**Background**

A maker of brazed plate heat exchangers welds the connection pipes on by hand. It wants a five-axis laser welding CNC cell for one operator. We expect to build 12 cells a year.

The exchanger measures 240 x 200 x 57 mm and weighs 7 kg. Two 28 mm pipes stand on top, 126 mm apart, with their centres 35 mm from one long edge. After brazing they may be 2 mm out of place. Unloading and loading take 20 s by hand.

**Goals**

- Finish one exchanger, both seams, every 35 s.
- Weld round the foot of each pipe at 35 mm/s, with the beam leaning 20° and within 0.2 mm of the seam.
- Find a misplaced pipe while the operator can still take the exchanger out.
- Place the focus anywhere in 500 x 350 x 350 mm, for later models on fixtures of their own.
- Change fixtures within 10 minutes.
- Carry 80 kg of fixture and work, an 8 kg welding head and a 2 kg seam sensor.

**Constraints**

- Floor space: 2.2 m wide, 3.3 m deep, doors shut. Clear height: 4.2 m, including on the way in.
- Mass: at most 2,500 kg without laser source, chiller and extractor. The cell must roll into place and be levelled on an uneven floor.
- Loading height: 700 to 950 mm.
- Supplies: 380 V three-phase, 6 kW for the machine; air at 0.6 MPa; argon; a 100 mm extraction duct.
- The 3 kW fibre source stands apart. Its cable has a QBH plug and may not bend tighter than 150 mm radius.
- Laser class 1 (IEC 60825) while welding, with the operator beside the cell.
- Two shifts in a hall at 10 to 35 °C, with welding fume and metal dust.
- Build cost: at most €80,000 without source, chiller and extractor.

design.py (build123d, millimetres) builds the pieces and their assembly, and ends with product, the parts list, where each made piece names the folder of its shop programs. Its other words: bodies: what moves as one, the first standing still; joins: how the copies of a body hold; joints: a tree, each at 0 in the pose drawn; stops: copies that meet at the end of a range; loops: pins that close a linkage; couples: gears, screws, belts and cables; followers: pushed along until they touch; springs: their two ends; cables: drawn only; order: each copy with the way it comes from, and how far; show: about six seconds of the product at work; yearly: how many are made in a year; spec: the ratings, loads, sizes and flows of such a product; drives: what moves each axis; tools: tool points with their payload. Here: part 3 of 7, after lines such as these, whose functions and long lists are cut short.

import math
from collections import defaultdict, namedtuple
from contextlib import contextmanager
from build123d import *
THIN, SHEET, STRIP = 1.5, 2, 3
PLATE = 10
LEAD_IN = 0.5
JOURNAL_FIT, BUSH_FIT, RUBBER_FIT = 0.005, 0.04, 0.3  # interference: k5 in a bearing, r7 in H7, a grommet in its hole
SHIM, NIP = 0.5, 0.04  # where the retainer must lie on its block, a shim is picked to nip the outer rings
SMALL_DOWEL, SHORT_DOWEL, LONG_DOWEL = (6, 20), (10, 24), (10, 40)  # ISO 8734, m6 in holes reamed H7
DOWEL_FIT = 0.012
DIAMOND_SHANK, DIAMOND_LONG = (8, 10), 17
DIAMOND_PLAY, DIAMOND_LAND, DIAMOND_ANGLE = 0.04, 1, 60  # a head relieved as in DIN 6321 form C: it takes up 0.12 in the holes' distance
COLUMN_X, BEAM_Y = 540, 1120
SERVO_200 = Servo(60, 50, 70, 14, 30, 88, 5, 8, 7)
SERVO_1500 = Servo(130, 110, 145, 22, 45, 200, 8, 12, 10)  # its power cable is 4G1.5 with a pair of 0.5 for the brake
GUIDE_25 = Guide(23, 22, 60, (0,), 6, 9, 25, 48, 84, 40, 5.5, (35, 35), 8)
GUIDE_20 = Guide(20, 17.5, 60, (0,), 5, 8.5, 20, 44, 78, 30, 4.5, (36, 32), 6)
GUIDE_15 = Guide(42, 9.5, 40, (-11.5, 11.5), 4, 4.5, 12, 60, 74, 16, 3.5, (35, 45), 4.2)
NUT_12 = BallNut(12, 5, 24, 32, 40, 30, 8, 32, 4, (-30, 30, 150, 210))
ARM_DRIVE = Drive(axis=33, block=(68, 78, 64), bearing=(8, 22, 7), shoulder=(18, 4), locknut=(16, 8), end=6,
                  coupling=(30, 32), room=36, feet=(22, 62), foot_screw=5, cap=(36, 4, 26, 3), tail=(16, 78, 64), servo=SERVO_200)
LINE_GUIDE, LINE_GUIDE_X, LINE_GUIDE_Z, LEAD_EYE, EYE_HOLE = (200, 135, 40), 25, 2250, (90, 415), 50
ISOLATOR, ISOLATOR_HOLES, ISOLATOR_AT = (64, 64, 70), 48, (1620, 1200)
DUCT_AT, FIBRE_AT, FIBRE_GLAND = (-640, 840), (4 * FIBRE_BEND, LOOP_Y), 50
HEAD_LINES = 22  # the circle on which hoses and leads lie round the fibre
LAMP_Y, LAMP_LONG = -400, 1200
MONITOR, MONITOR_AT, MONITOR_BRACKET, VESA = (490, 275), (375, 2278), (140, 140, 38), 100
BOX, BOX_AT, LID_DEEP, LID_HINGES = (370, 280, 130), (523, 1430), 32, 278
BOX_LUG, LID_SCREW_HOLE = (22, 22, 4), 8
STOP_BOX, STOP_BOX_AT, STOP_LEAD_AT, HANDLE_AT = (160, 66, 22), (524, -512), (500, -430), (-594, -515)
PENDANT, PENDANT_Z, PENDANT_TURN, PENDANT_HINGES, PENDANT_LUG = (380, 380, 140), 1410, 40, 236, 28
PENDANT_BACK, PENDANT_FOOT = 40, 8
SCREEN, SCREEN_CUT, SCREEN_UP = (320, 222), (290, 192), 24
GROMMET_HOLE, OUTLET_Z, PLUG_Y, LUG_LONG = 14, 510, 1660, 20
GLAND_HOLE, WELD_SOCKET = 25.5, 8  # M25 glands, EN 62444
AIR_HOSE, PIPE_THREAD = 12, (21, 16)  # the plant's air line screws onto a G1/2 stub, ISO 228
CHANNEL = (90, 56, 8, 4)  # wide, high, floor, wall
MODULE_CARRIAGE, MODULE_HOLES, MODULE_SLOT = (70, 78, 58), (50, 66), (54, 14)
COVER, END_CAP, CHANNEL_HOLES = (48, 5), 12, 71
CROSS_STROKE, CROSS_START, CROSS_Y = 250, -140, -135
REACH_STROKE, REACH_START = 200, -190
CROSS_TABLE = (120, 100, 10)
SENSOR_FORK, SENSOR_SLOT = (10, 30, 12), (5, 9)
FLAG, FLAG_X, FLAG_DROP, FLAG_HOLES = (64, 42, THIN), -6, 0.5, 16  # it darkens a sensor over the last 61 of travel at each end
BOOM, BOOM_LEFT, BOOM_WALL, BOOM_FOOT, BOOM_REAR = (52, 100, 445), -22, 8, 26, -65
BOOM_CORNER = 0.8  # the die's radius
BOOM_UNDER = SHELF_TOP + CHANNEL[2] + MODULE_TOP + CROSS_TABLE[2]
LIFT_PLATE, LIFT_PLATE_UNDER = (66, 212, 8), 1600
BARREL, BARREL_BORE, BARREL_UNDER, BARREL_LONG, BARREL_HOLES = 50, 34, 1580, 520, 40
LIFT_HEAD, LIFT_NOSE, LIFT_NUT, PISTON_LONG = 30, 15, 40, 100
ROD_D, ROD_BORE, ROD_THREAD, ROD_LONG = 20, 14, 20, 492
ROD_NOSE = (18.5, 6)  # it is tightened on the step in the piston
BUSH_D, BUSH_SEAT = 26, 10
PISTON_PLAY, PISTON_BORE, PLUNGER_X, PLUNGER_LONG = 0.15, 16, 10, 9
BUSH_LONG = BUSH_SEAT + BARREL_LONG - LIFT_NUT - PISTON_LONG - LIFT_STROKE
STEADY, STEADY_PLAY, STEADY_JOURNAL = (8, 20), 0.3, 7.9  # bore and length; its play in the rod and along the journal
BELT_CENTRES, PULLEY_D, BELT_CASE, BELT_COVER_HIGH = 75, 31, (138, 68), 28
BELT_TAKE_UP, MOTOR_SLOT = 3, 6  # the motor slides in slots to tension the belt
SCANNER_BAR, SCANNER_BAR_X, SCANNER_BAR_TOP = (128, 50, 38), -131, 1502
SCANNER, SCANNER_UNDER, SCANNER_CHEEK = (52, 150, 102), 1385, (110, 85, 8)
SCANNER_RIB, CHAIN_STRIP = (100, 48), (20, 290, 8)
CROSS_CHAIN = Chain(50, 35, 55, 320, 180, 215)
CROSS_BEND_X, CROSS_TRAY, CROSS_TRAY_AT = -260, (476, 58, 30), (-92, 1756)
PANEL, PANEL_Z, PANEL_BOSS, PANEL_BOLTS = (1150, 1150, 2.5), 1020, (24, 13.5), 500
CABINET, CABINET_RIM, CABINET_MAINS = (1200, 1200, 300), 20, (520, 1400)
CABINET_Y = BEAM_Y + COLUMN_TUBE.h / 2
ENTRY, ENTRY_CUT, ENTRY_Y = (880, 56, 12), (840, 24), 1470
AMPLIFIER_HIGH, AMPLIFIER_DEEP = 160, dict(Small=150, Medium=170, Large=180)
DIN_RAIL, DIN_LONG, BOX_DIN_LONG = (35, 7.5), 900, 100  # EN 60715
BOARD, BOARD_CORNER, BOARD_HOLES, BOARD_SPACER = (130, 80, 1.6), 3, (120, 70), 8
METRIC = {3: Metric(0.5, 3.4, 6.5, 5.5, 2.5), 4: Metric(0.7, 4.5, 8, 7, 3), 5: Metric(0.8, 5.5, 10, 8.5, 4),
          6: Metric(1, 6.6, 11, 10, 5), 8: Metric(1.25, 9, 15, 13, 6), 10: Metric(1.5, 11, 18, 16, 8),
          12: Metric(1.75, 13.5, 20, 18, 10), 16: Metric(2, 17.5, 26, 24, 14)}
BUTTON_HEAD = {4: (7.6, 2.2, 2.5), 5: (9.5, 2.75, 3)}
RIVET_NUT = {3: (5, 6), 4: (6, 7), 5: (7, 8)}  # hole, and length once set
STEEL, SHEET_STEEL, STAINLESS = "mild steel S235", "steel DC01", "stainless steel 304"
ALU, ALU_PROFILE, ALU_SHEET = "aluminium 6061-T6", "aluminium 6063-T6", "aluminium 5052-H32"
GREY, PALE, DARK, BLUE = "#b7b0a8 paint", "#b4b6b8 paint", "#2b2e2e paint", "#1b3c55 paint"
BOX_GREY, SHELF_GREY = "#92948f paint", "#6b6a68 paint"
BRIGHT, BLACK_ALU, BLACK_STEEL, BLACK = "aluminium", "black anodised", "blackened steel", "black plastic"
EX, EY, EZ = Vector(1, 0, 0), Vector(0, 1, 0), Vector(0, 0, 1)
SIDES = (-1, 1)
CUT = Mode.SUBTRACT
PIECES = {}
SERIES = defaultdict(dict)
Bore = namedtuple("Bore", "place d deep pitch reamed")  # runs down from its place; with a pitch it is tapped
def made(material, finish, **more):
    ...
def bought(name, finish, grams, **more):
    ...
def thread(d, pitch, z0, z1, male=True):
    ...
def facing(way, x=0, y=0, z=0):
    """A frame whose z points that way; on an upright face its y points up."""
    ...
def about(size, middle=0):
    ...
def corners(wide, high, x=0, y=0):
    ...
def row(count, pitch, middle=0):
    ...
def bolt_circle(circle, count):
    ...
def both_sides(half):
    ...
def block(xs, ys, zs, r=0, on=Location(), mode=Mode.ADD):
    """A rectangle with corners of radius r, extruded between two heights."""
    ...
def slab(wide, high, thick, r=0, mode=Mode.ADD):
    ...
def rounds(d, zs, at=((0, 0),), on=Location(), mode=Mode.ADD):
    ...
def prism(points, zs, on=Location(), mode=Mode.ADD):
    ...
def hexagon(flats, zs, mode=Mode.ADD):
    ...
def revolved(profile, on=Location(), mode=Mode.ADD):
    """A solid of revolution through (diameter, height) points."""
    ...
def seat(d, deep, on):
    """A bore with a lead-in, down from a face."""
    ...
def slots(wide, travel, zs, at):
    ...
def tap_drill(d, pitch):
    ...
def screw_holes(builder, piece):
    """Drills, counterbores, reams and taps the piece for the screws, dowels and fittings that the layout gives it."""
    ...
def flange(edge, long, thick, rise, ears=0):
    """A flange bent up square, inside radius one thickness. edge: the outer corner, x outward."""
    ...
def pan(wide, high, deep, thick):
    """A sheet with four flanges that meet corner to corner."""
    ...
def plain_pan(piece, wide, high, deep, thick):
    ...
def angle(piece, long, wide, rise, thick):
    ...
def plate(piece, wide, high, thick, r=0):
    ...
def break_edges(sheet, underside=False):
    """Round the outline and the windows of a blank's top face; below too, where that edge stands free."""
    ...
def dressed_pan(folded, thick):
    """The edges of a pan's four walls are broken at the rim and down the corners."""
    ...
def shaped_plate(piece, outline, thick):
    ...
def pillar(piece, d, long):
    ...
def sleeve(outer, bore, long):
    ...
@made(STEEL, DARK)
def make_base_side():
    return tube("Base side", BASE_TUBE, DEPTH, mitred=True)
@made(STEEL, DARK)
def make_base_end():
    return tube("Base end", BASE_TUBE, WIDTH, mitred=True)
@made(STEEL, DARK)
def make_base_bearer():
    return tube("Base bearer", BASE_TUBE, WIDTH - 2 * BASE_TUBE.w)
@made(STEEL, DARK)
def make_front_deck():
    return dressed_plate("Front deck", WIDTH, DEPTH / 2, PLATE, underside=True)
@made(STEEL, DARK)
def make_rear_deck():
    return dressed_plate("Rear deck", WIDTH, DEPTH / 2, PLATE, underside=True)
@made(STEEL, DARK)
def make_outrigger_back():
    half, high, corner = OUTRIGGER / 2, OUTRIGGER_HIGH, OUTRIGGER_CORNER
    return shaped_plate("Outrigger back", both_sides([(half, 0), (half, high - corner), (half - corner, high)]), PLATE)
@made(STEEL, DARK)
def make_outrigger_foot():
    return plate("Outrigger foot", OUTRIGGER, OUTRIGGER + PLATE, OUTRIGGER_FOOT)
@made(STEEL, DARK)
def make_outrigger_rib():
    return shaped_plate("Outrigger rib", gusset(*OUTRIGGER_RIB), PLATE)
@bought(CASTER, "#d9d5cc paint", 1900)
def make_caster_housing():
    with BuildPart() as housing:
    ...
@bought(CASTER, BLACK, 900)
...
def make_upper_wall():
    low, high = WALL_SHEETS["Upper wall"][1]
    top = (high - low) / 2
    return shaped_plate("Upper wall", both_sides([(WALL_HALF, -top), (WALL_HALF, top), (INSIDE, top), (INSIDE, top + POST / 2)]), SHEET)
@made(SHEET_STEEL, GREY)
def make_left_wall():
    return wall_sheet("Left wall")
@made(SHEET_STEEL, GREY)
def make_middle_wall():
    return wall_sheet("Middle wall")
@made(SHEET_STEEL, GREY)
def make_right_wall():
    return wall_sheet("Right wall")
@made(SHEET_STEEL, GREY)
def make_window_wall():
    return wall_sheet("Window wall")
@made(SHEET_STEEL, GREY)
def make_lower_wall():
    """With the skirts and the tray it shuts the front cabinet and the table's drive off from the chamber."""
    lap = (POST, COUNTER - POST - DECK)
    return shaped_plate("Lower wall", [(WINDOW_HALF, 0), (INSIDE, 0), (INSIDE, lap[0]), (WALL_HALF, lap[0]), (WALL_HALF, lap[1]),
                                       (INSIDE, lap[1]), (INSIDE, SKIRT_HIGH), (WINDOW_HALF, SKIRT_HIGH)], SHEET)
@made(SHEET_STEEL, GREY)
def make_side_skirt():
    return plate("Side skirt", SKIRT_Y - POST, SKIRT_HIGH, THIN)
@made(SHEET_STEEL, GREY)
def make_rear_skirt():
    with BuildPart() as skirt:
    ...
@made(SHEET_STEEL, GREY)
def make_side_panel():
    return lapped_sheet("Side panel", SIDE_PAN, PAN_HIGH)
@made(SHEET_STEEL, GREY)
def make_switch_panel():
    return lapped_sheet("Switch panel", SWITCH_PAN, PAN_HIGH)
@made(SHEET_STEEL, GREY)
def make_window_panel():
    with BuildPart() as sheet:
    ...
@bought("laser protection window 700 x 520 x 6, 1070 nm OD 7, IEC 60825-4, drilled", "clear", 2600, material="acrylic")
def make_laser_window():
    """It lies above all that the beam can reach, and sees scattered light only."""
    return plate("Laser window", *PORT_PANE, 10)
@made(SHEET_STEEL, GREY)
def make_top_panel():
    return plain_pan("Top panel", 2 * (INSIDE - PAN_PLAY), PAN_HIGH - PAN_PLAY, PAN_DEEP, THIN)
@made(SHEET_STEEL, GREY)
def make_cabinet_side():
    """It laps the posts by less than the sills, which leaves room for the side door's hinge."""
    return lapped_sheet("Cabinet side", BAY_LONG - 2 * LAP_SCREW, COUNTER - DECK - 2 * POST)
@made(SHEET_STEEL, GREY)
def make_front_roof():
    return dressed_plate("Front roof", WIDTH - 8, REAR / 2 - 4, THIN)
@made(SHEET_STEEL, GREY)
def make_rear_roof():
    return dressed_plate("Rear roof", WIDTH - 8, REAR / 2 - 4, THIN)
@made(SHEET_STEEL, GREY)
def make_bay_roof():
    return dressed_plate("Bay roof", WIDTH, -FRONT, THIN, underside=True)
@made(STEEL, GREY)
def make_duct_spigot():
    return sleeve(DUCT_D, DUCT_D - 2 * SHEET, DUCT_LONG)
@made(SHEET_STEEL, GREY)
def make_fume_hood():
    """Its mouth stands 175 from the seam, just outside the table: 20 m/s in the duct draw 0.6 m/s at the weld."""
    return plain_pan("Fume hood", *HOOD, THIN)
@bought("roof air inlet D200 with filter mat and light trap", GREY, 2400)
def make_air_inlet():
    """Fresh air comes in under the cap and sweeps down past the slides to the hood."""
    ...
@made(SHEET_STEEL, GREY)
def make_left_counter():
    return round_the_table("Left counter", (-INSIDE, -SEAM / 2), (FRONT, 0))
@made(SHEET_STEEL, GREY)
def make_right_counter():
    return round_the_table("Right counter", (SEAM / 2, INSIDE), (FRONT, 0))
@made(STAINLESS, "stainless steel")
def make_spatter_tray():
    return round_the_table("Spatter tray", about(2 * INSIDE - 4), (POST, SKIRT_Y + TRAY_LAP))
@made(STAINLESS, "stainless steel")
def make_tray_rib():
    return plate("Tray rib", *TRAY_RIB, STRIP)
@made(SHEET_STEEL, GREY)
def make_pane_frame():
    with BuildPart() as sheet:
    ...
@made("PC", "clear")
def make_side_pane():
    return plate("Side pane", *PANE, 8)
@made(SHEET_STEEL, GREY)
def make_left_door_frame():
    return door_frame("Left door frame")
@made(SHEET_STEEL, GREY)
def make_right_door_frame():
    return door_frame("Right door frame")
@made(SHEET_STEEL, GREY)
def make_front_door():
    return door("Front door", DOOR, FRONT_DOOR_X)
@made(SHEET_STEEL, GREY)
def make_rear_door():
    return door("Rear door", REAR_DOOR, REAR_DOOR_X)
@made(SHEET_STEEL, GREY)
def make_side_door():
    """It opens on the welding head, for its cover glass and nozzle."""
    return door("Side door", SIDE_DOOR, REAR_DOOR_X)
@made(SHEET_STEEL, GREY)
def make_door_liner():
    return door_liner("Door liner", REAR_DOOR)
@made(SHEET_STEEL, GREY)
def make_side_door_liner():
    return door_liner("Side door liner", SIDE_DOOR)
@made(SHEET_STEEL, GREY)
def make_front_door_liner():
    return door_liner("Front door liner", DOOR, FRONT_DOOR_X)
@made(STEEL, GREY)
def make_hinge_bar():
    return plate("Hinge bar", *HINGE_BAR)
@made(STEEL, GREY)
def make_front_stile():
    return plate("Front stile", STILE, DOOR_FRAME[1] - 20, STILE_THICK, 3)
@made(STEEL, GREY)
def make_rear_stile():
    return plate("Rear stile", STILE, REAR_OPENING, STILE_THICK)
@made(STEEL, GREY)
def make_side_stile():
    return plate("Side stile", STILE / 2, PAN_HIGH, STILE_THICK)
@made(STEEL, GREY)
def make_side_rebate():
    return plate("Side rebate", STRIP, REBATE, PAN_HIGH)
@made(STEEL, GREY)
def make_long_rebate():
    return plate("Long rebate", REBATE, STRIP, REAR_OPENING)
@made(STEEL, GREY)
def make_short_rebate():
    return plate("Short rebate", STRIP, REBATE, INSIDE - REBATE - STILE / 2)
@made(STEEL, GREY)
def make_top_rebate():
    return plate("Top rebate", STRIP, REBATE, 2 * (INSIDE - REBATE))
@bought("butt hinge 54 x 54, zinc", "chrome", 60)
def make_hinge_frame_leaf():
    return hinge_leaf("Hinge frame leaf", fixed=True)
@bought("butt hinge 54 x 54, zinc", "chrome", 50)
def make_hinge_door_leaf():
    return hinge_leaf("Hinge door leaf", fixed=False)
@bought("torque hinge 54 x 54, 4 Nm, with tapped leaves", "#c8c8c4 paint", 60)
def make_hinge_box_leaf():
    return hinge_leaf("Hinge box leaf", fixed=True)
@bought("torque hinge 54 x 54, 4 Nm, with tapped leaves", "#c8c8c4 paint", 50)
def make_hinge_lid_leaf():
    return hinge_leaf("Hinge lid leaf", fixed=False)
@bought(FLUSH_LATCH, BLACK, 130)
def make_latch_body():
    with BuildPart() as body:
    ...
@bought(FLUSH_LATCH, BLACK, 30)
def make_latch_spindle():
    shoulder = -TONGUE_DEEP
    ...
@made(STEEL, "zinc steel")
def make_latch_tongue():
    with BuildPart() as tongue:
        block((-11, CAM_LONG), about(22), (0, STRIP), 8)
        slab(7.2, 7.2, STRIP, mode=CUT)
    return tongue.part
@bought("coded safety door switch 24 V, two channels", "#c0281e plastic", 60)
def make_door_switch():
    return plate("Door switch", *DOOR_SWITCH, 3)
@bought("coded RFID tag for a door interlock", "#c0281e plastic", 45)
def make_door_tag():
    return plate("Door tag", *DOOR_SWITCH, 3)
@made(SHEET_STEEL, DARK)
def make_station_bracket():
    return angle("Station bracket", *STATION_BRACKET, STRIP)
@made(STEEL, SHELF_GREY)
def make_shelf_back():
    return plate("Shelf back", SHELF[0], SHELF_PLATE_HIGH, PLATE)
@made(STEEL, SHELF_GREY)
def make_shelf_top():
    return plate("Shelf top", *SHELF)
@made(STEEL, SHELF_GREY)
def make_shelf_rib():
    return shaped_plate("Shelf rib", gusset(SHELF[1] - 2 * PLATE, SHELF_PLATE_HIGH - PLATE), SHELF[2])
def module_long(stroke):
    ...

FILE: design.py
def channel(piece, stroke):
    """The module's extruded body, with a sensor groove along each side."""
    wide, high, floor, wall = CHANNEL
    side = [(wide / 2, -floor), (wide / 2, 6), (wide / 2 - 1.5, 6), (wide / 2 - 1.5, 11), (wide / 2, 11),
            (wide / 2, high - floor), (wide / 2 - wall, high - floor), (wide / 2 - wall, 0)]
    return shaped_plate(piece, both_sides(side), module_long(stroke))


@made(ALU_PROFILE, BRIGHT)
def make_cross_channel():
    return channel("Cross channel", CROSS_STROKE)


@made(ALU_PROFILE, BRIGHT)
def make_reach_channel():
    return channel("Reach channel", REACH_STROKE)


@made(ALU_PROFILE, BRIGHT)
def make_cross_cover():
    return plate("Cross cover", *COVER, module_long(CROSS_STROKE))


@made(ALU_PROFILE, BRIGHT)
def make_reach_cover():
    return plate("Reach cover", *COVER, module_long(REACH_STROKE))


@made(ALU, BRIGHT)
def make_module_carriage():
    """It houses the ball nut; its two wings rise past the cover."""
    long, _, high = MODULE_CARRIAGE
    with BuildPart() as carriage:
        slab(*MODULE_CARRIAGE)
        block(about(long), about(MODULE_SLOT[0]), (high - MODULE_SLOT[1], high), mode=CUT)
        seat(NUT_12.body, long, facing(EX, long / 2, z=ARM_DRIVE.axis - GUIDE_15.high))
        screw_holes(carriage, "Module carriage")
    return carriage.part


@made(ALU, BLACK_ALU)
def make_module_end_cap():
    return plate("Module end cap", CHANNEL[0] + 6, CHANNEL[2] + ARM_DRIVE.tail[2] + COVER[1] - 1, END_CAP, 16)


@bought("slot sensor 24 V PNP", BLACK, 10)
def make_module_sensor():
    wide, high, thick = SENSOR_FORK
    with BuildPart() as sensor:
        slab(26, 8, 6, 2)
        slab(*SENSOR_FORK, 2)
        block(about(wide), (high / 2 - SENSOR_SLOT[1], high / 2), about(SENSOR_SLOT[0], thick / 2), mode=CUT)
        screw_holes(sensor, "Module sensor")
    return sensor.part


@made(STAINLESS, "stainless steel")
def make_sensor_flag():
    return plate("Sensor flag", *FLAG, 2)


@made(ALU, BRIGHT)
def make_cross_table():
    return plate("Cross table", *CROSS_TABLE, 4)


@made(ALU_PROFILE, BRIGHT)
def make_boom():
    """Extrusion of two cells with a foot on one side."""
    wide, high, long = BOOM
    cell = (high - 3 * BOOM_WALL) / 2
    with BuildPart() as boom:
        prism([(0, 0), (wide + BOOM_FOOT, 0), (wide + BOOM_FOOT, BOOM_WALL), (wide, BOOM_WALL), (wide, high), (0, high)], (0, long))
        fillet(boom.edges().filter_by(Axis.Z), BOOM_CORNER)
        for y in about(cell + BOOM_WALL, high / 2):
            block((BOOM_WALL, wide - BOOM_WALL), about(cell, y), (0, long), 3, mode=CUT)
        break_edges(boom)
        screw_holes(boom, "Boom")
    return boom.part


@made(ALU, BRIGHT)
def make_lift_plate():
    return plate("Lift plate", *LIFT_PLATE)


@made(ALU_PROFILE, BRIGHT)
def make_lift_barrel():
    """Its square bore keeps the piston from turning; two grooves run down the front and the back."""
    with BuildPart() as barrel:
        slab(BARREL, BARREL, BARREL_LONG, 3)
        slab(BARREL_BORE, BARREL_BORE, BARREL_LONG, 6, CUT)
        for x, y in corners(18, BARREL):
            block(about(4, x), about(5, y), (0, BARREL_LONG), mode=CUT)
        screw_holes(barrel, "Lift barrel")
    return barrel.part


@made("brass C360", "brass", threads=[thread(ROD_D, 1, 0, ROD_THREAD + 3, male=False), thread(ROD_D, 1, PISTON_LONG, PISTON_LONG - ROD_THREAD - 3, male=False)])
def make_lift_piston():
    with BuildPart() as piston:
        slab(BARREL_BORE - 2 * PISTON_PLAY, BARREL_BORE - 2 * PISTON_PLAY, PISTON_LONG, 6)
        rounds(PISTON_BORE, (0, PISTON_LONG), mode=CUT)
        for d, deep in ((ROD_D, ROD_THREAD + 3), (tap_drill(ROD_D, 1), ROD_THREAD + ROD_NOSE[1])):
            for zs in ((0, deep), (PISTON_LONG - deep, PISTON_LONG)):
                rounds(d, zs, mode=CUT)
        screw_holes(piston, "Lift piston")
    return piston.part


@made(STAINLESS, "stainless steel", threads=[thread(ROD_D, 1, 0, ROD_THREAD + 8), thread(ROD_D, 1, ROD_LONG, ROD_LONG - ROD_THREAD - 8)])
def make_lift_rod():
    nose, tip = ROD_NOSE[0], ROD_LONG + ROD_NOSE[1]
    with BuildPart() as rod:
        revolved([(ROD_D - 2 * LEAD_IN, 0), (ROD_D, LEAD_IN), (ROD_D, ROD_LONG - 1), (nose, ROD_LONG), (nose, tip - LEAD_IN), (nose - 2 * LEAD_IN, tip)])
        rounds(ROD_BORE, (0, tip), mode=CUT)
    return rod.part


@made("acetal (POM)", "white plastic")
def make_screw_steady():
    """It slides, greased, in the rod's bore, and keeps the end of the lift's screw from whirling."""
    bore, long = STEADY
    with BuildPart() as steady:
        rounds(ROD_BORE - STEADY_PLAY, (0, long))
        chamfer(steady.edges().filter_by(GeomType.CIRCLE), LEAD_IN)
        rounds(bore, (0, long), mode=CUT)
    return steady.part


@bought("ball plunger M4 x 9, POM ball, 15 N", "stainless steel", 0.6, threads=[thread(4, 0.7, 0, -PLUNGER_LONG)])
def make_ball_plunger():
    with BuildPart() as plunger:
        revolved([(4, -PLUNGER_LONG), (4, 0), (1.5, 0), (1, PISTON_PLAY)])
    return plunger.part


@bought("plain bearing bush 20 x 26 x 40, sintered bronze", "bronze", 65)
def make_lift_bush():
    return sleeve(BUSH_D + BUSH_FIT, ROD_D + 0.08, BUSH_LONG)


@made(ALU, BRIGHT)
def make_lift_nose():
    with BuildPart() as nose:
        slab(BARREL, BARREL, LIFT_NOSE)
        rounds(ROD_D + 1, (0, LIFT_NOSE), mode=CUT)
        seat(BUSH_D, BUSH_SEAT, Pos(0, 0, LIFT_NOSE))
        screw_holes(nose, "Lift nose")
    return nose.part


@made(ALU, BRIGHT)
def make_lift_head():
    with BuildPart() as head:
        slab(BARREL, BARREL, LIFT_HEAD)
        rounds(ARM_DRIVE.shoulder[0], (0, LIFT_HEAD), mode=CUT)
        seat(ARM_DRIVE.bearing[1], 2 * ARM_DRIVE.bearing[2] + SHIM - NIP, Pos(0, 0, LIFT_HEAD))
        screw_holes(head, "Lift head")
    return head.part


BELT_CASE_X = about(BELT_CASE[0], BELT_CENTRES / 2 + 4)


@made(ALU, BRIGHT)
def make_belt_plate():
    """It retains the screw's bearings and carries the motor beside the barrel."""
    with BuildPart() as carrier:
        block(BELT_CASE_X, about(BELT_CASE[1]), (0, PLATE))
        rounds(ARM_DRIVE.shoulder[0], (0, PLATE), mode=CUT)
        slots(SERVO_200.pilot + 0.2, BELT_TAKE_UP, (0, PLATE), [(BELT_CENTRES, 0)])
        slots(MOTOR_SLOT, BELT_TAKE_UP, (0, PLATE), [(BELT_CENTRES + x, y) for x, y in bolt_circle(SERVO_200.circle, 4)])
        screw_holes(carrier, "Belt plate")
    return carrier.part


@made(ALU, BRIGHT)
def make_belt_cover():
    with BuildPart() as cover:
        block(BELT_CASE_X, about(BELT_CASE[1]), (0, BELT_COVER_HIGH))
        block((BELT_CASE_X[0] + 2.5, BELT_CASE_X[1] - 2.5), about(BELT_CASE[1] - 5), (0, BELT_COVER_HIGH - 4), 6.5, mode=CUT)
        block(about(26, BELT_CENTRES / 2), about(12), (0, BELT_COVER_HIGH), 5)  # pillar inside the belt's loop
        screw_holes(cover, "Belt cover")
    return cover.part


def pulley(bore, flange_at):
    """One pulley's flange lies under the belt and the other's over it."""
    with BuildPart() as wheel:
        revolved([(24, 0), (24, 4), (PULLEY_D, 4), (PULLEY_D, 17)])
        rounds(PULLEY_D + 4, (flange_at, flange_at + 1))
        rounds(bore, (0, 17), mode=CUT)
        block((0, 12), about(1), (0, 4), mode=CUT)
    return wheel.part


@bought("timing pulley HTD 5M 20 teeth with clamp hub, bore 6", BRIGHT, 30)
def make_spindle_pulley():
    return pulley(ARM_DRIVE.end, flange_at=4)


@bought("timing pulley HTD 5M 20 teeth with clamp hub, bore 14", BRIGHT, 25)
def make_motor_pulley():
    return pulley(SERVO_200.shaft, flange_at=16)


@bought("timing belt HTD 250-5M-9", "black rubber", 10, material="rubber")
def make_lift_belt():
    with BuildPart() as belt:
        with BuildSketch():
            SlotCenterToCenter(BELT_CENTRES, PULLEY_D + 4)
            SlotCenterToCenter(BELT_CENTRES, PULLEY_D, mode=CUT)
        extrude(amount=9)
    return belt.part


@made(ALU, BRIGHT)
def make_scanner_bar():
    long, deep, high = SCANNER_BAR
    with BuildPart() as bar:
        slab(*SCANNER_BAR)
        block((-14, long / 2 - 6), about(15, high / 2), (-3, 0), 7, on=facing(-EY, y=-deep / 2), mode=CUT)
        screw_holes(bar, "Scanner bar")
    return bar.part


@made(ALU, BRIGHT)
def make_scanner_cheek():
    return plate("Scanner cheek", *SCANNER_CHEEK, 4)


@made(ALU, BRIGHT)
def make_scanner_rib():
    return shaped_plate("Scanner rib", [(0, 0), (-SCANNER_RIB[0], 0), (-SCANNER_RIB[0], -4), (-24, -SCANNER_RIB[1]), (0, -SCANNER_RIB[1])], PLATE)


@bought("3D laser line scanner 24 V 12 W, GigE", "#1f2627 paint", 1000)
def make_scanner():
    wide, deep, high = SCANNER
    with BuildPart() as scanner:
        prism([(0, 0), (50, 0), (70, 16), (110, 16), (deep, 2), (deep, high - 20), (deep - 20, high), (14, high), (14, 56), (0, 50)], about(wide), on=facing(EX))
        block(about(26), (12, 38), (0, 2), 3, mode=CUT)
        screw_holes(scanner, "Scanner")
    return scanner.part


@made(ALU, BRIGHT)
def make_chain_strip():
    return plate("Chain strip", *CHAIN_STRIP, 3)


@made(SHEET_STEEL, GREY)
def make_cross_chain_tray():
    return angle("Cross chain tray", *CROSS_TRAY, SHEET)


CROSS_CHAIN_Z = CROSS_TRAY_AT[1] + CROSS_CHAIN.high / 2 + CROSS_CHAIN.radius


@made(ALU_SHEET, BLACK_ALU)
def make_chain_mast():
    top = CROSS_CHAIN_Z + CROSS_CHAIN.radius + 14 - BOOM_UNDER
    return shaped_plate("Chain mast", [(0, 40), (BOOM[0], 40), (BOOM[0] + 15, 130), (BOOM[0] + 15, top), (BOOM[0] - 15, top), (0, 130)], STRIP)


@made(ALU_SHEET, BLACK_ALU)
def make_reach_chain_arm():
    return shaped_plate("Reach chain arm", [(-4, -30), (16, -30), (40, 110), (136, 110), (136, 140), (-4, 140)], STRIP)


# ================================================================ pieces: fittings of the bay
LAMP = "LED batten lamp 220 V 36 W, 1200 long"


@bought(LAMP, "white paint", 900)
def make_lamp_body():
    with BuildPart() as body:
        slab(LAMP_LONG, 70, 14, 10)
        lamp_rim(14, Mode.ADD)
        block(about(LAMP_LONG - 12), about(58), (14, 19), 24, mode=CUT)
        screw_holes(body, "Lamp body")
    return body.part


def lamp_rim(z, mode):
    """The beaded rim that the diffuser snaps over."""
    for inset, zs in ((4, (z, z + 3)), (3, (z + 3, z + 5))):
        block(about(LAMP_LONG - inset), about(70 - inset), zs, 30 - inset / 2, mode=mode)


@bought(LAMP, "#f2fbff plastic", 400, material="PC")
def make_lamp_diffuser():
    with BuildPart() as diffuser:
        slab(LAMP_LONG, 70, 36, 30)
        fillet(diffuser.edges().group_by(Axis.Z)[-1], 26)
        with BuildPart(mode=CUT) as hollow:
            block(about(LAMP_LONG - 3), about(67), (5, 34.5), 28.5)
            fillet(hollow.edges().group_by(Axis.Z)[-1], 24.5)
        lamp_rim(0, CUT)
    return diffuser.part


DISPLAY = "monitor 21.5 inch 220 V 25 W, VESA 100"


@bought(DISPLAY, "#202829 plastic", 2300)
def make_monitor():
    with BuildPart() as case:
        slab(300, 190, 20, 20)
        block(about(MONITOR[0]), about(MONITOR[1]), (20, 40), 5)
        block(about(MONITOR[0] - 26), about(MONITOR[1] - 30, 3), (36, 40), mode=CUT)
        block(about(90), about(8, -MONITOR[1] / 2), (24, 38), 3)
        screw_holes(case, "Monitor")
    return case.part


@bought(DISPLAY, "#9cc3cc plastic", 600)
def make_monitor_screen():
    return plate("Monitor screen", MONITOR[0] - 26, MONITOR[1] - 30, 2)


@made(SHEET_STEEL, DARK)
def make_monitor_bracket():
    """A hat section: VESA 100 on its crown, its brims on the wall."""
    wide, long, high = MONITOR_BRACKET
    with BuildPart() as hat:
        slab(wide - 4 * STRIP, long, STRIP)
        for turn in (0, 180):
            flange(Rot(0, 0, turn) * Pos(wide / 2, 0), long, STRIP, high - 2 * STRIP)
            flange(Rot(0, 0, turn) * Location(Plane((wide / 2 - STRIP, 0, high), x_dir=EZ, z_dir=EX)), long, STRIP, 36)
        screw_holes(hat, "Monitor bracket")
    return hat.part


def box_pan():
    return plain_pan("Terminal box", *BOX, THIN)


def lid_pan():
    return plain_pan("Box lid", *BOX[:2], LID_DEEP, THIN)


@made(SHEET_STEEL, PALE)
def make_terminal_box():
    return dressed_pan(box_pan(), THIN)


@made(SHEET_STEEL, BOX_GREY)
def make_box_lid():
    return dressed_pan(lid_pan(), THIN)


@made(STEEL, PALE)
def make_box_lug():
    return plate("Box lug", *BOX_LUG, 3)

@bought("captive panel fastener M4, self-clinching, for a hex key", BLACK_STEEL, 9)
def make_lid_fastener():
    with BuildPart() as fastener:
        revolved([(11, -14), (11, 0), (LID_SCREW_HOLE, 0), (LID_SCREW_HOLE, 5), (4, 5), (4, LID_DEEP - 1)])
        hexagon(METRIC[4].key, (-14, -11), CUT)
    return fastener.part


@bought("scanner controller 24 V 40 W", "#1d2021 paint", 1500)
def make_scan_controller():
    with BuildPart() as case:
        slab(190, 180, 3, 4)
        slab(190, 152, 70, 4)
        for x, y in ((30, 36), (58, 36), (58, 4)):
            block(about(16, x), about(26, y), (70, 76), 3)
        for x in row(6, 12, -50):
            block(about(4, x), about(100), (68, 70), mode=CUT)
        screw_holes(case, "Scan controller")
    return case.part


def din_rail(piece, long):
    wide, high = DIN_RAIL
    with BuildPart() as hat:
        prism(both_sides([(13.5, 0), (13.5, high - 1), (wide / 2, high - 1), (wide / 2, high), (12.5, high), (12.5, 1)]), about(long), on=facing(EX))
        screw_holes(hat, piece)
    return hat.part


def din_device(wide, high, deep, poles):
    """A case that clips on the rail, stepped for a row of terminals above and below."""
    with BuildPart() as case:
        block(about(wide), about(high), (-3, deep - 18))
        block(about(wide), about(high - 36), (deep - 18, deep))
        block(about(wide), about(DIN_RAIL[0]), (-1, 0), mode=CUT)
        block(about(wide), about(DIN_RAIL[0] - 1), (-3, -1), mode=CUT)
        rounds(5, (deep - 24, deep - 18), at=[(x, y) for x in row(poles, wide / poles) for y in about(high - 18)], mode=CUT)
        block(about(wide - 10), about(12), (deep, deep + 4), 2)
    return case.part


@bought("DIN rail 35 x 7.5, 100 long", "zinc steel", 33)
def make_box_din_rail():
    return din_rail("Box din rail", BOX_DIN_LONG)


@bought("power supply 220 V to 24 V 75 W, DIN rail clip", "#2f7f9c plastic", 500)
def make_box_supply():
    return din_device(36, 125, 100, 3)


@bought("circuit breaker 2-pole 220 V C6, DIN rail clip", "white plastic", 220)
def make_box_breaker():
    return din_device(35, 84, 70, 2)


@bought("cable gland M25, with a sealing insert bored to suit its cables", "#dcdcd8 plastic", 25, threads=[thread(25, 1.5, 0, -10)])
def make_gland():
    return gland_body(25)


def gland_body(d):
    with BuildPart() as gland:
        revolved([(d, -10), (d, 0), (d + 6, 0), (d + 6, 22), (d, 30)])
        hexagon(d + 8, (0, 6))
        hexagon(d + 8, (10, 20))
        rounds(d - 4.5, (-10, 30), mode=CUT)
    return gland.part


@bought("bulkhead air fitting M25, G1/2 to push-in 12", "nickel", 110, material="brass", threads=[thread(25, 1.5, 0, -PLATE)])
def make_air_fitting():
    d, long = PIPE_THREAD
    with BuildPart() as fitting:
        rounds(d, (-PLATE - long, 30))
        rounds(25, (-PLATE, 0))
        hexagon(30, (0, 10))
        rounds(AIR_HOSE - 2, (-PLATE - long, 30), mode=CUT)
        rounds(AIR_HOSE, (10, 30), mode=CUT)
    return fitting.part


LINE_PLACES = bolt_circle(HEAD_LINES, 6)


@bought("split cable gland M50 with slit sealing insert", BLACK, 70, threads=[thread(FIBRE_GLAND, 1.5, 0, -14)])
def make_split_gland():
    """Its halves close round the fibre once the QBH plug, 36 across, has gone through the roof's hole and the nut."""
    with BuildPart() as gland:
        rounds(FIBRE_GLAND, (-14, 30))
        hexagon(FIBRE_GLAND + 10, (0, 20))
        rounds(12, (-14, 30), mode=CUT)
        rounds(6, (-14, 30), at=LINE_PLACES, mode=CUT)
    return gland.part


@bought("gland locknut M50", BLACK, 14, threads=[thread(FIBRE_GLAND, 1.5, 0, 8, male=False)])
def make_split_gland_nut():
    return hex_nut(FIBRE_GLAND, FIBRE_GLAND + 10, 8)


@bought("weld-on socket M25 x 1.5", GREY, 17, material=STEEL, threads=[thread(25, 1.5, 0, WELD_SOCKET, male=False)])
def make_weld_socket():
    return sleeve(31, 25, WELD_SOCKET)


def grommet(hole, bore):
    with BuildPart() as bush:
        revolved([(hole - 1, -6), (hole + RUBBER_FIT, -5), (hole + RUBBER_FIT, 0), (hole + 4, 0), (hole + 4, 2)])
        rounds(bore, (-6, 2), mode=CUT)
    return bush.part


@bought("push-in cable grommet 14 x 9", "black rubber", 1, material="rubber")
def make_grommet():
    return grommet(GROMMET_HOLE, 9)


@bought("push-in sealing grommet 14 x 4", "black rubber", 1, material="rubber")
def make_hose_grommet():
    return grommet(GROMMET_HOLE, 4)


@bought("push-in cable grommet 50 x 42", "black rubber", 7, material="rubber")
def make_wide_grommet():
    return grommet(EYE_HOLE, 42)


@bought("mains plug IEC 60309, 380 V 32 A, 3P + N + earth", "#b8302f plastic", 300)
def make_mains_plug():
    with BuildPart() as plug:
        revolved([(30, 0), (44, 25), (66, 60), (72, 60), (72, 115), (63, 115), (63, 160)])
        rounds(57, (118, 160), mode=CUT)
        rounds(6, (118, 156), at=bolt_circle(30, 5))
    return plug.part


@bought("earth stud M8 with nuts and ring lug", "brass", 25, threads=[thread(8, 1.25, 0, -PLATE)])
def make_earth_stud():
    with BuildPart() as stud:
        rounds(8, (-PLATE, 22))
        hexagon(13, (0, 14))
    return stud.part


@bought("earth ring lug with toothed washer, for M5", "brass", 4)
def make_earth_lug():
    with BuildPart() as lug:
        block(about(11), (-5.5, LUG_LONG), (0, 2), 3)
        block(about(7), (10, LUG_LONG), (0, 7), 1)
        screw_holes(lug, "Earth lug")
    return lug.part


@bought("gland locknut M25", "#dcdcd8 plastic", 5, threads=[thread(25, 1.5, 0, 6, male=False)])
def make_gland_nut():
    return hex_nut(25, 32, 6)


PALM = "guarded palm button 24 V, two-hand start"


@bought(PALM, "#e3ab3c plastic", 260)
def make_start_guard():
    with BuildPart() as guard:
        block(about(122), (2, 108), (24, 46), 46)
        block(about(106), (10, 100), (24, 46), 38, mode=CUT)
        block(about(92), (-9, 14), (0, 74), 6)
        for side in SIDES:
            block(about(12, side * 42), (0, 34), (10, 74), 4)
        screw_holes(guard, "Start guard")
    return guard.part


@bought(PALM, BLACK, 60)
def make_start_button():
    with BuildPart() as dome:
        rounds(66, (0, 32))
        fillet(dome.edges().sort_by(Axis.Z)[-1], 22)
    return dome.part


STATION_BOX = "control station with emergency stop and two push buttons, 24 V"


@bought(STATION_BOX, BLACK, 180)
def make_stop_box():
    return plate("Stop box", *STOP_BOX, 5)


@bought(STATION_BOX, "#dcdcd8 plastic", 6)
def make_stop_box_gland():
    return gland_body(12)


@bought(STATION_BOX, "#b9bcc2 plastic", 90)
def make_reset_cover():
    with BuildPart() as cover:
        slab(96, 66, 20, 5)
        for x in about(38):
            revolved([(29, 20), (29, 28), (22, 28), (22, 31)], Pos(x, 0))
    return cover.part


@bought(STATION_BOX, "#eab13a plastic", 60)
def make_stop_cover():
    return plate("Stop cover", 64, 66, 20, 5)


MUSHROOM = [(29, 0), (29, 8), (20, 8), (20, 15), (38, 15), (38, 24), (30, 29)]


@bought(STATION_BOX, "#b8302f plastic", 30)
def make_stop_mushroom():
    with BuildPart() as knob:
        revolved(MUSHROOM)
    return knob.part


@bought("bridge handle 136 x 36", "chrome", 110)
def make_counter_handle():
    with BuildPart() as handle:
        block(about(136), (-12, 36), about(22), 10, on=facing(-EY))
        block(about(104), (-12, 22), about(22), 5, on=facing(-EY), mode=CUT)
        block(about(136), about(22), (-12, 0), mode=CUT)
        screw_holes(handle, "Counter handle")
    return handle.part


@bought("chamber camera 24 V 5 W with laser filter", "white paint", 350)
def make_chamber_camera():
    with BuildPart() as camera:
        slab(90, 32, 4, 4)
        rounds(20, (4, 40))
        revolved([(50, -30), (50, 45), (56, 45), (56, 60)], Pos(0, 0, 52) * Rot(70, 0, 0))
        screw_holes(camera, "Chamber camera")
    return camera.part


# ================================================================ pieces: pendant
def pendant_pan():
    with BuildPart() as case:
        pan(*PENDANT, SHEET)
        block(about(SCREEN_CUT[0] + 1), about(SCREEN_CUT[1] + 1, SCREEN_UP), (0, SHEET), 2, mode=CUT)
        screw_holes(case, "Pendant case")
    return case.part


@made(SHEET_STEEL, PALE)
def make_pendant_case():
    return dressed_pan(pendant_pan(), SHEET)


@made(SHEET_STEEL, PALE)
def make_pendant_back():
    return plain_pan("Pendant back", PENDANT[0] - 2 * SHEET - 1, PENDANT[1] - 2 * SHEET - 1, PENDANT_BACK, SHEET)


def pendant_leaf(piece, fixed):
    """A foot with a lug; the fixed one is forked and carries the pin."""
    pin = facing(-EY, z=PENDANT_LUG)
    with BuildPart() as leaf:
        slab(30, 64, PENDANT_FOOT, 4)
        for zs in ((-16, -8.1), (8.1, 16)) if fixed else (about(16),):
            block(about(18), (4 - PENDANT_LUG, 0), zs, on=pin)
            rounds(18, zs, on=pin)
        rounds(8 if fixed else 8.1, about(32), on=pin, mode=Mode.ADD if fixed else CUT)
        screw_holes(leaf, piece)
    return leaf.part


@bought("torque hinge 6 Nm", "chrome", 110)
def make_pendant_fork():
    return pendant_leaf("Pendant fork", fixed=True)


@bought("torque hinge 6 Nm", "chrome", 100)
def make_pendant_lug():
    return pendant_leaf("Pendant lug", fixed=False)


TOUCH = "touch panel 12 inch 24 V 15 W"


@bought(TOUCH, "#626c72 plastic", 1500)
def make_touch_panel():
    with BuildPart() as bezel:
        slab(*SCREEN, 9, 5)
        block(about(SCREEN_CUT[0]), about(SCREEN_CUT[1]), (-40, 0), 3)
        block(about(250), about(156, 5), (6, 9), mode=CUT)
        screw_holes(bezel, "Touch panel")
    return bezel.part


@bought(TOUCH, "#a3c3cb plastic", 200)
def make_touch_screen():
    return plate("Touch screen", 250, 156, 2)


BUTTON_THREAD = [thread(22, 1, 0, -14)]


def panel_button(head, grip=None, legend=True):
    """A 22 mm control unit with its legend holder; a switch has a grip."""
    with BuildPart() as button:
        revolved([(19, -42), (19, -14), (22, -14), (22, 0), *head])
        if legend:
            block(about(30), (0, 32), (0, 2), 3)
        if grip:
            block(about(grip[0]), about(22), (8, grip[1]), 1)
    return button.part


BEZEL = [(29, 0), (29, 9), (24, 10), (24, 13)]


@bought("key switch 22 mm 24 V", BLACK, 60, threads=BUTTON_THREAD)
def make_key_switch():
    return panel_button(BEZEL, grip=(3, 36))


@bought("lit push button 22 mm 24 V, green", "#27d9a5 plastic", 40, threads=BUTTON_THREAD)
def make_green_button():
    return panel_button(BEZEL)


@bought("lit push button 22 mm 24 V, amber", "#d9793a plastic", 40, threads=BUTTON_THREAD)
def make_amber_button():
    return panel_button(BEZEL)


@bought("selector switch 22 mm 24 V", BLACK, 45, threads=BUTTON_THREAD)
def make_selector_switch():
    return panel_button(BEZEL, grip=(7, 26))


@bought("emergency stop button 22 mm 24 V, two channels", "#b8302f plastic", 60, threads=BUTTON_THREAD)
def make_pendant_stop():
    return panel_button(MUSHROOM, legend=False)


@bought("ring nut M22 x 1", BLACK, 3, threads=[thread(22, 1, 0, 6, male=False)])
def make_button_nut():
    return hex_nut(22, 28, 6)


TOWER = "stack light D62 24 V 8 W, four tiers"
TOWER_STEM, TOWER_LENS, TOWER_RING, TOWER_CAP = 112, 35, 12, 26


@bought(TOWER, BLACK, 200)
def make_tower_stem():
    with BuildPart() as stem:
        revolved([(70, 0), (70, 9), (44, 12), (44, 36), (32, 40), (32, 74), (58, 84), (58, TOWER_STEM)])
        screw_holes(stem, "Tower stem")
    return stem.part


@bought(TOWER, "#cbbfbd plastic", 50)
def make_tower_lens():
    return sleeve(62, 40, TOWER_LENS)


@bought(TOWER, "#ffb020 plastic", 50)
def make_tower_amber_lens():
    return sleeve(62, 40, TOWER_LENS)


@bought(TOWER, "#43303a plastic", 20)
def make_tower_socket():
    return sleeve(63, 30, TOWER_RING)


@bought(TOWER, "#43303a plastic", 50)
def make_tower_buzzer():
    return pillar("Tower buzzer", 63, TOWER_CAP)


# ================================================================ pieces: electrical panel
@made("galvanised steel DX51D", "zinc steel")
def make_mounting_panel():
    return plate("Mounting panel", *PANEL, 10)


SWITCH_CABINET = "sheet steel enclosure 1200 x 1200 x 300, IP54, with two gasketed covers"


@bought(SWITCH_CABINET, PALE, 38000)
def make_switch_cabinet():
    wide, high, deep = CABINET
    with BuildPart() as cabinet:
        slab(*CABINET)
        block(about(wide - 2 * THIN), about(high - 2 * THIN), (THIN, deep - 10), mode=CUT)
        block(about(wide - 2 * CABINET_RIM), about(high - 2 * CABINET_RIM), (THIN, deep), mode=CUT)
        block(about(ENTRY_CUT[0]), about(high), about(ENTRY_CUT[1], ENTRY_Y - CABINET_Y), mode=CUT)
        rounds(PANEL_BOSS[0], (0, PANEL_BOSS[1]), at=[(side * COLUMN_X, y) for side in SIDES for y in row(3, PANEL_BOLTS)])
        screw_holes(cabinet, "Switch cabinet")
    return cabinet.part


@bought(SWITCH_CABINET, PALE, 11000)
def make_cabinet_cover():
    return plate("Cabinet cover", CABINET[0] / 2, CABINET[1], SHEET)


@bought("cable entry strip 880 long, with black foam jaws, IP54", BLACK, 450)
def make_cable_entry():
    with BuildPart() as strip:
        slab(*ENTRY, 4)
        slab(ENTRY_CUT[0], SERVO_1500.cable + 0.5, ENTRY[2], 4, CUT)
        screw_holes(strip, "Cable entry")
    return strip.part


@bought("DIN rail 35 x 7.5, 900 long", "zinc steel", 300)
def make_din_rail():
    return din_rail("Din rail", DIN_LONG)


@bought("slotted wiring duct 40 x 60", "#8d9294 plastic", 450)
def make_wiring_duct():
    with BuildPart() as duct:
        slab(DIN_LONG + 100, 40, 60)
        block(about(DIN_LONG + 100), about(36), (2, 60), mode=CUT)
        with Locations(*((x, 0, 36) for x in row(19, 50))):
            Box(16, 40, 48, mode=CUT)
        screw_holes(duct, "Wiring duct")
    return duct.part


def footed_case(piece, wide, high, deep, fins=0):
    """A case on a back plate with a lug above and below, and sockets on its front."""
    with BuildPart() as case:
        slab(wide, high + 28, 3, 3)
        slab(wide, high, deep, 3)
        for y in row(3, high / 3.5):
            block(about(wide / 2), about(high / 6, y), (deep, deep + 10), 1)
        for z in row(fins, 10, deep / 3):
            block((wide / 2 - 8, wide / 2), about(high), about(5, z), mode=CUT)
        screw_holes(case, piece)
    return case.part


@bought("servo drive 220 V 400 W, 2.8 A, 10 A peak, EtherCAT, STO", "#30343a plastic", 800)
def make_small_drive():
    return footed_case("Small drive", 42, AMPLIFIER_HIGH, AMPLIFIER_DEEP["Small"], fins=5)


@bought("servo drive 220 V 750 W, 5.5 A, 17 A peak, EtherCAT, STO", "#30343a plastic", 1100)
def make_medium_drive():
    return footed_case("Medium drive", 52, AMPLIFIER_HIGH, AMPLIFIER_DEEP["Medium"], fins=5)


@bought("servo drive 220 V 1500 W, 11.6 A, 32 A peak, EtherCAT, STO", "#30343a plastic", 1800)
def make_large_drive():
    return footed_case("Large drive", 80, AMPLIFIER_HIGH, AMPLIFIER_DEEP["Large"], fins=5)


@bought("fanless industrial PC 24 V 60 W", BLACK_ALU, 3200)
def make_industrial_pc():
    return footed_case("Industrial pc", 240, 160, 80, fins=4)


@bought("valve island 24 V 12 W with pressure switches and pilot check valves, G1/2 inlet", BRIGHT, 1600)
def make_valve_island():
    return footed_case("Valve island", 180, 100, 70)


@bought("safety exhaust valve G1/2 24 V 4 W, two channels, monitored", "#e6c21e paint", 900)
def make_dump_valve():
    return footed_case("Dump valve", 70, 100, 70)


@bought("main circuit breaker 4-pole 380 V 25 A, DIN rail clip", "white plastic", 500)
def make_main_breaker():
    return din_device(72, 84, 70, 4)


MAIN_SWITCH = "main isolating switch 4-pole 380 V 32 A, with a handle that takes a padlock"


@bought(MAIN_SWITCH, "#55595c plastic", 220)
def make_isolator():
    with BuildPart() as switch:
        slab(*ISOLATOR, 4)
        rounds(8, (-THIN, 0))
        screw_holes(switch, "Isolator")
    return switch.part


@bought(MAIN_SWITCH, "#b8302f plastic", 50)
def make_isolator_handle():
    with BuildPart() as handle:
        slab(*ISOLATOR[:2], 4, 4)
        revolved([(54, 4), (50, 16)])
        block(about(46), about(12), (16, 32), 4)
        screw_holes(handle, "Isolator handle")
    return handle.part


@bought("bank of 11 circuit breakers 220 V, C6 to C16, with comb busbars, DIN rail clip", "white plastic", 1300)
def make_branch_breakers():
    return din_device(198, 84, 70, 11)


@bought("electronic fuse 24 V, 8 channels of 2 to 6 A, DIN rail clip", "#9a9c98 plastic", 170)
def make_fuse_unit():
    return din_device(45, 90, 80, 4)


@bought("contactor 380 V 25 A, coil 24 V, DIN rail clip", "#55595c plastic", 450)
def make_contactor():
    return din_device(45, 86, 95, 3)


@bought("power supply 220 V to 24 V 480 W, DIN rail clip", BRIGHT, 1500)
def make_main_supply():
    return din_device(86, 125, 128, 6)


@bought("safety controller 24 V, 28 safe inputs, 8 safe outputs, DIN rail clip", "#e6c21e plastic", 350)
def make_safety_controller():
    return din_device(68, 100, 115, 8)


@bought("safety relay 24 V 6 A, two force-guided contacts in series, DIN rail clip", "#e6c21e plastic", 170)
def make_brake_relay():
    return din_device(23, 100, 110, 3)


@bought("motion PLC 24 V with EtherCAT and 64 I/O, DIN rail clip", "#3b4046 plastic", 1200)
def make_motion_plc():
    return din_device(260, 100, 95, 20)


@bought("network switch 24 V, 8 ports, DIN rail clip", "#2d4a6b paint", 400)
def make_network_switch():
    return din_device(50, 115, 90, 4)


@bought("terminal strip, 30 ways, 380 V 32 A, DIN rail clip", "#9a9c98 plastic", 450)
def make_terminal_strip():
    return din_device(240, 60, 46, 30)


@made("FR4", "green plastic")
def make_brake_board():
    """Four switches for the 24 V holding brakes of Z, B, table and lift, each worked by an output of the PLC."""
    return plate("Brake board", *BOARD, BOARD_CORNER)


@bought("spacer 6 x 3.4 x 8, nylon", "white plastic", 1)
def make_board_spacer():
    return sleeve(6, METRIC[3].clear, BOARD_SPACER)


# ================================================================ pieces: screws and nuts
def cap_screw(d, long):
    m, tip = METRIC[d], min(0.12 * d, 0.6)
    with BuildPart() as screw:
        revolved([(d - 2 * tip, -long), (d, tip - long), (d, 0), (m.head, 0), (m.head, 0.9 * d), (0.9 * m.head, d)])
        hexagon(m.key, (0.45 * d, d), CUT)
    return screw.part


def button_screw(d, long):
    (head, high, key), tip = BUTTON_HEAD[d], 0.12 * d
    with BuildPart() as screw:
        revolved([(d - 2 * tip, -long), (d, tip - long), (d, 0), (head, 0), (head, 0.15 * high), (0.82 * head, 0.6 * high), (0.42 * head, high)])
        hexagon(key, (0.4 * high, high), CUT)
    return screw.part


def dowel(d, long):
    with BuildPart() as pin:
        rounds(d + DOWEL_FIT, (0, long))
        chamfer(pin.edges().filter_by(GeomType.CIRCLE), LEAD_IN)
    return pin.part


@bought("stepped diamond locating pin, shank 8 m6 x 10, head 5.96 x 7 with lands of 1, hardened", "steel", 5)
def make_diamond_pin():
    """The shank is pressed flush into a blind hole, and the located piece covers its shoulder. The head bears toward +y and -y, and is free along x."""
    (d, deep), long = DIAMOND_SHANK, DIAMOND_LONG
    shank, head = d + DOWEL_FIT, SMALL_DOWEL[0] - DIAMOND_PLAY
    waist = DIAMOND_LAND / 2 + head / 2 * math.tan(math.radians(DIAMOND_ANGLE / 2))
    relief = [(waist, 0), (DIAMOND_LAND / 2, -head / 2), (d, -head / 2), (d, head / 2), (DIAMOND_LAND / 2, head / 2)]
    with BuildPart() as pin:
        revolved([(shank - 2 * LEAD_IN, 0), (shank, LEAD_IN), (shank, deep), (head, deep), (head, long - LEAD_IN), (head - 2 * LEAD_IN, long)])
        for turn in (0, 180):
            prism(relief, (deep, long), Rot(0, 0, turn), CUT)
    return pin.part


def hex_nut(d, flats, high):
    with BuildPart() as nut:
        hexagon(flats, (0, high))
        rounds(d, (0, high), mode=CUT)
    return nut.part


@bought("ISO4032 M5", BLACK_STEEL, 1.2)
def make_nut():
    return hex_nut(5, 8, 4.7)


def rivet_nut(d):
    hole, long = RIVET_NUT[d]
    return sleeve(hole, d, long)


def nut_thread(d):
    return [thread(d, METRIC[d].pitch, 0, RIVET_NUT[d][1], male=False)]


@bought("blind rivet nut M3, knurled, flush head", "zinc steel", 0.6, material=STEEL, threads=nut_thread(3))
def make_rivet_nut_3():
    return rivet_nut(3)


@bought("blind rivet nut M4, knurled, flush head", "zinc steel", 1, material=STEEL, threads=nut_thread(4))
def make_rivet_nut_4():
    return rivet_nut(4)


@bought("blind rivet nut M5, knurled, flush head", "zinc steel", 1.5, material=STEEL, threads=nut_thread(5))
def make_rivet_nut_5():
    return rivet_nut(5)


@bought("thin locknut M20 x 1", "steel", 25, threads=[thread(ROD_D, 1, 0, 8, male=False)])
def make_rod_nut():
    return hex_nut(ROD_D, 30, 8)


# ================================================================ layout: words
Copy = namedtuple("Copy", "name piece place body")
PLACES, BODIES = defaultdict(list), defaultdict(list)
JOINS, JOINTS, STOPS, LOOPS, COUPLES, FOLLOWERS, SPRINGS, DRIVES, CABLES = ([] for _ in range(9))
BENCHES = [[]]  # the steps of assembly; a further list while a group is built aside
CHAINS, COVERS, MOTORS, SOCKETS, LIMITS, INTERLOCKS, EARTHS, BENCH_OF = ({} for _ in range(8))


def xyz(v):
    return [round(c, 4) + 0.0 for c in v]


def spot(on, x=0, y=0, z=0):
    return xyz((on * Pos(x, y, z)).position)


def toward(on, way=EZ):
    return (on * Pos(way)).position - on.position


def turned(origin, x, z):
    return Location(Plane(origin, x_dir=x, z_dir=z))


def way_in(way, travel, then):
    """then: a second move, which takes the piece clear of what is there."""
    return {"path": [xyz(way * travel), xyz(then)]} if then else {"from": xyz(way), "travel": travel}


def together(parts, way, travel=120, then=None):
    """One step: (piece, place, body) of each copy, and the side that they come from."""
    new = []
    for piece, place, body in parts:
        PLACES[piece].append(place)
        new.append(Copy(f"{piece}-{len(PLACES[piece])}", piece, place, body))
        BODIES[body].append(new[-1].name)
        BENCH_OF[new[-1].name] = BENCHES[-1]
    BENCHES[-1].append({"put": [c.name for c in new], **(way_in(way, travel, then) if BENCHES[-1] else {})})
    return new


def put(piece, place, body="frame", way=EZ, travel=120, then=None):
    """way and then are in the piece's own axes."""
    return together([(piece, place, body)], toward(place, way), travel, then and toward(place, then))[0]


@contextmanager
def aside(group, way, travel=120):
    BENCHES.append([])
    yield
    steps = BENCHES.pop()
    group = f"{group} at {steps[0]['put'][0]}"
    BENCHES[-1] += [{"group": group, "steps": steps}, {"put": ["@" + group], "from": xyz(way), "travel": travel}]


def join(how, one, *others):
    JOINS.extend([one.name, other.name, how] for other in others)
    return one


def weld(piece, place, *others, way=EZ, travel=120, then=None):
    """MAG fillets on tube and plate, stitches on sheet."""
    return join("weld", put(piece, place, others[0].body, way, travel, then), *others)


def bore(copy, at, d, deep, pitch=0, reamed=False):
    own = copy.place.inverse() * at
    ends = sorted(tuple(round(c, 2) + 0.0 for c in spot(own, z=z)) for z in (0, -deep))
    SERIES[copy.piece].setdefault((d, *ends), Bore(own, d, deep, pitch, reamed))


def tap(copy, at, d, engaged, pitch=None):
    pitch = pitch or METRIC[d].pitch
    bore(copy, at, d, math.ceil(engaged + 1.5 * pitch), pitch)


THIN_WALLED = {"Door post", "Rear post", "Left bay post", "Sill", "Door sill", "Side tube", "Door head", "Top end tube", "Top side tube",
               "Bay sill", "Bay tube", "Panel bearer", "Ceiling bearer", "Seam bearer", "Tray bearer", "Left wall", "Middle wall", "Right wall",
               "Left door frame", "Right door frame", "Front door", "Side door", "Door liner", "Side door liner",
               "Mounting panel", "Monitor bracket", "Pendant back", "X chain tray", "Y chain tray", "Y chain arm", "Cross chain tray",
               "Chain mast", "Reach chain arm", "Wall post", "Door jamb", "Side upright", "Tray leg", "Front door liner", "Station bracket"}


def rivet_nuts(wall, mouths, d):
    """A wall that is too thin to tap gets its nuts as soon as it is in place, welded and painted."""
    for mouth in mouths:
        bore(wall, mouth, *RIVET_NUT[d])
    join("crimp", wall, *together([(f"Rivet nut {d}", mouth * facing(-EZ), wall.body) for mouth in mouths], toward(mouths[0]), 15))
    before = {wall.name, *(name for name, _, how in JOINS if how == "weld")}
    step, bench = BENCHES[-1].pop(), BENCH_OF[wall.name]
    bench.insert(1 + max(k for k, s in enumerate(bench) if before & set(s.get("put", ()))), step)

def screws(d, long, face, points, through, into, grip, sunk=0, button=False, then=None):
    """A hole series on a face: through one copy or a list, grip thick, into a tapped copy, or into nuts if that is None.

    Screws of the drives and of all that moves go in with medium thread locker.
    """
    through = through if isinstance(through, list) else [through]
    piece, body = f"{'Button' if button else 'Cap'} screw M{d}x{long}", through[0].body
    PIECES[piece] = {"bought": f"{'ISO7380' if button else 'ISO4762'} M{d}x{long}", "finish": "stainless steel" if button else BLACK_STEEL}
    mouths = [face * Pos(*p) for p in points]
    for mouth in mouths:
        for copy in through:
            bore(copy, mouth, METRIC[d].clear, grip)
        if sunk:
            bore(through[0], mouth, METRIC[d].counterbore, sunk)
    entries = [mouth * Pos(0, 0, -grip) for mouth in mouths]
    if into and into.piece in THIN_WALLED:
        rivet_nuts(into, entries, d)
    elif into:
        for entry in entries:
            tap(into, entry, d, long + sunk - grip)
    together([(piece, mouth * Pos(0, 0, -sunk), body) for mouth in mouths], toward(face), long + sunk + 2, then)
    if not into:
        together([("Nut", mouth * facing(-EZ, z=-grip), body) for mouth in mouths], -toward(face), 20)


def locate(copy, face, points, d, deep):
    """Reams the piece that lies on a face for the dowels that stand in it."""
    for p in points:
        bore(copy, face * Pos(*p) * facing(-EZ), d, deep, reamed=True)


def dowels(size, face, points, into, deep, through=None, thick=0, then=None):
    """Pins pressed so deep into a face; through: the piece, already screwed on, through which they are driven.
    A stop pin, which sits in one piece only, is set with retaining compound."""
    d, long = size
    piece = f"Dowel {d}x{long}"
    PIECES[piece] = {"bought": f"dowel pin ISO 8734, {d} m6 x {long}, hardened", "finish": "steel", "grams": round(0.006 * d * d * long)}
    for p in points:
        bore(into, face * Pos(*p), d, deep + 1, reamed=True)
    if through:
        locate(through, face, points, d, thick)
    pins = together([(piece, face * Pos(*p, -deep), into.body) for p in points], toward(face), deep + thick + 2, then)
    join("press", into, *pins)
    return pins


def locating_pins(face, points, into, deep):
    """For a piece that is reamed on its own: a dowel gives its place, and a diamond pin, with its lands across the line between the two, its angle."""
    first, second = points
    dowels(SMALL_DOWEL, face, [first], into, deep)
    mouth, (d, sunk) = face * turned(second, Vector(second) - Vector(first), EZ), DIAMOND_SHANK
    bore(into, mouth, d, sunk + 1, reamed=True)
    join("press", into, put("Diamond pin", mouth * Pos(0, 0, -sunk), into.body, travel=sunk + 2))


def screw_in(piece, on, into, d, engaged, pitch=None):
    tap(into, on, d, engaged, pitch)
    return put(piece, on, into.body, travel=engaged + 4)


def through_panel(piece, nut, on, sheet, thick, hole):
    bore(sheet, on, hole, thick)
    put(piece, on, sheet.body, travel=50)
    put(nut, on * facing(-EZ, z=-thick), sheet.body, travel=45)


def gland(on, sheet, thick):
    through_panel("Gland", "Gland nut", on, sheet, thick, GLAND_HOLE)


def earth(name, on, *walls, thick=0):
    """A ring lug on bare metal, under a screw of its own, with a nut behind sheets so thick; its lead leaves along +y."""
    lug = put("Earth lug", on, walls[0].body, travel=20)
    stack = ([lug, *walls], None, 2 + thick) if thick else (lug, *walls, 2)
    screws(5, 12, on * Pos(0, 0, 2), [(0, 0)], *stack, button=True)
    EARTHS[name] = on * Pos(0, LUG_LONG, 4)


def cable_entry(on, wall):
    strip = put("Cable entry", on, travel=20)
    screws(5, 10, on * facing(-EZ, z=-THIN), corners(600, ENTRY[1] - 16), wall, strip, THIN, button=True, then=toward(on) * -2 * CABINET_RIM)


def joint(name, kind, on, moves, at, axis, span=None, **more):
    JOINTS.append({"name": name, "type": kind, "on": on, "moves": moves, "at": spot(at), "axis": xyz(axis), **({"range": list(span)} if span else {}), **more})


def stop(name, at, one, other):
    STOPS.append({"joint": name, "at": at, "between": [one.name, other.name]})


# ================================================================ layout: drives
def fit_motor(axis, kind, m, on, mount, slotted=0):
    """The rotor is a body on a hinge of its own. slotted: the thickness of a mount with slots, behind which the screws take nuts."""
    case, rotor = together([(f"{kind} motor", on, mount.body), (f"{kind} rotor", on, f"{axis} rotor")], -toward(on), m.reach + 5)
    face, holes = on * facing(-EZ, z=-m.flange), bolt_circle(m.circle, 4)
    if slotted:
        screws(m.screw, 25, face, holes, case, None, m.flange + slotted)
    else:
        screws(m.screw, {5: 16, 6: 20, 8: 25}[m.screw], face, holes, case, mount, m.flange)
    joint(f"{axis} rotor", "hinge", mount.body, rotor.body, on, toward(on))
    MOTORS[axis] = (case, rotor, m)
    return rotor


def driven(axis, rated, peak, speed, brake=False):
    DRIVES.append({"joint": axis, "by": [c.name for c in MOTORS[axis][:2]], "rated": rated, "peak": peak, "speed": speed, "brake": brake})


def geared(follows, drive, ratio, one, other):
    COUPLES.append({"follows": follows, "drive": drive, "ratio": ratio, "between": [one.name, other.name], "unit": True})


BLOCKS = {GUIDE_25: "Block 25", GUIDE_20: "Block 20", GUIDE_15: "Block 15"}


def screw_rail(bar, g, along, bed, then=None):
    screws(g.screw, g.bolt, bar.place * Pos(0, 0, g.rail_h), [(x, y) for x in along for y in g.rows], bar, bed, g.rail_h, g.sunk, then=then)
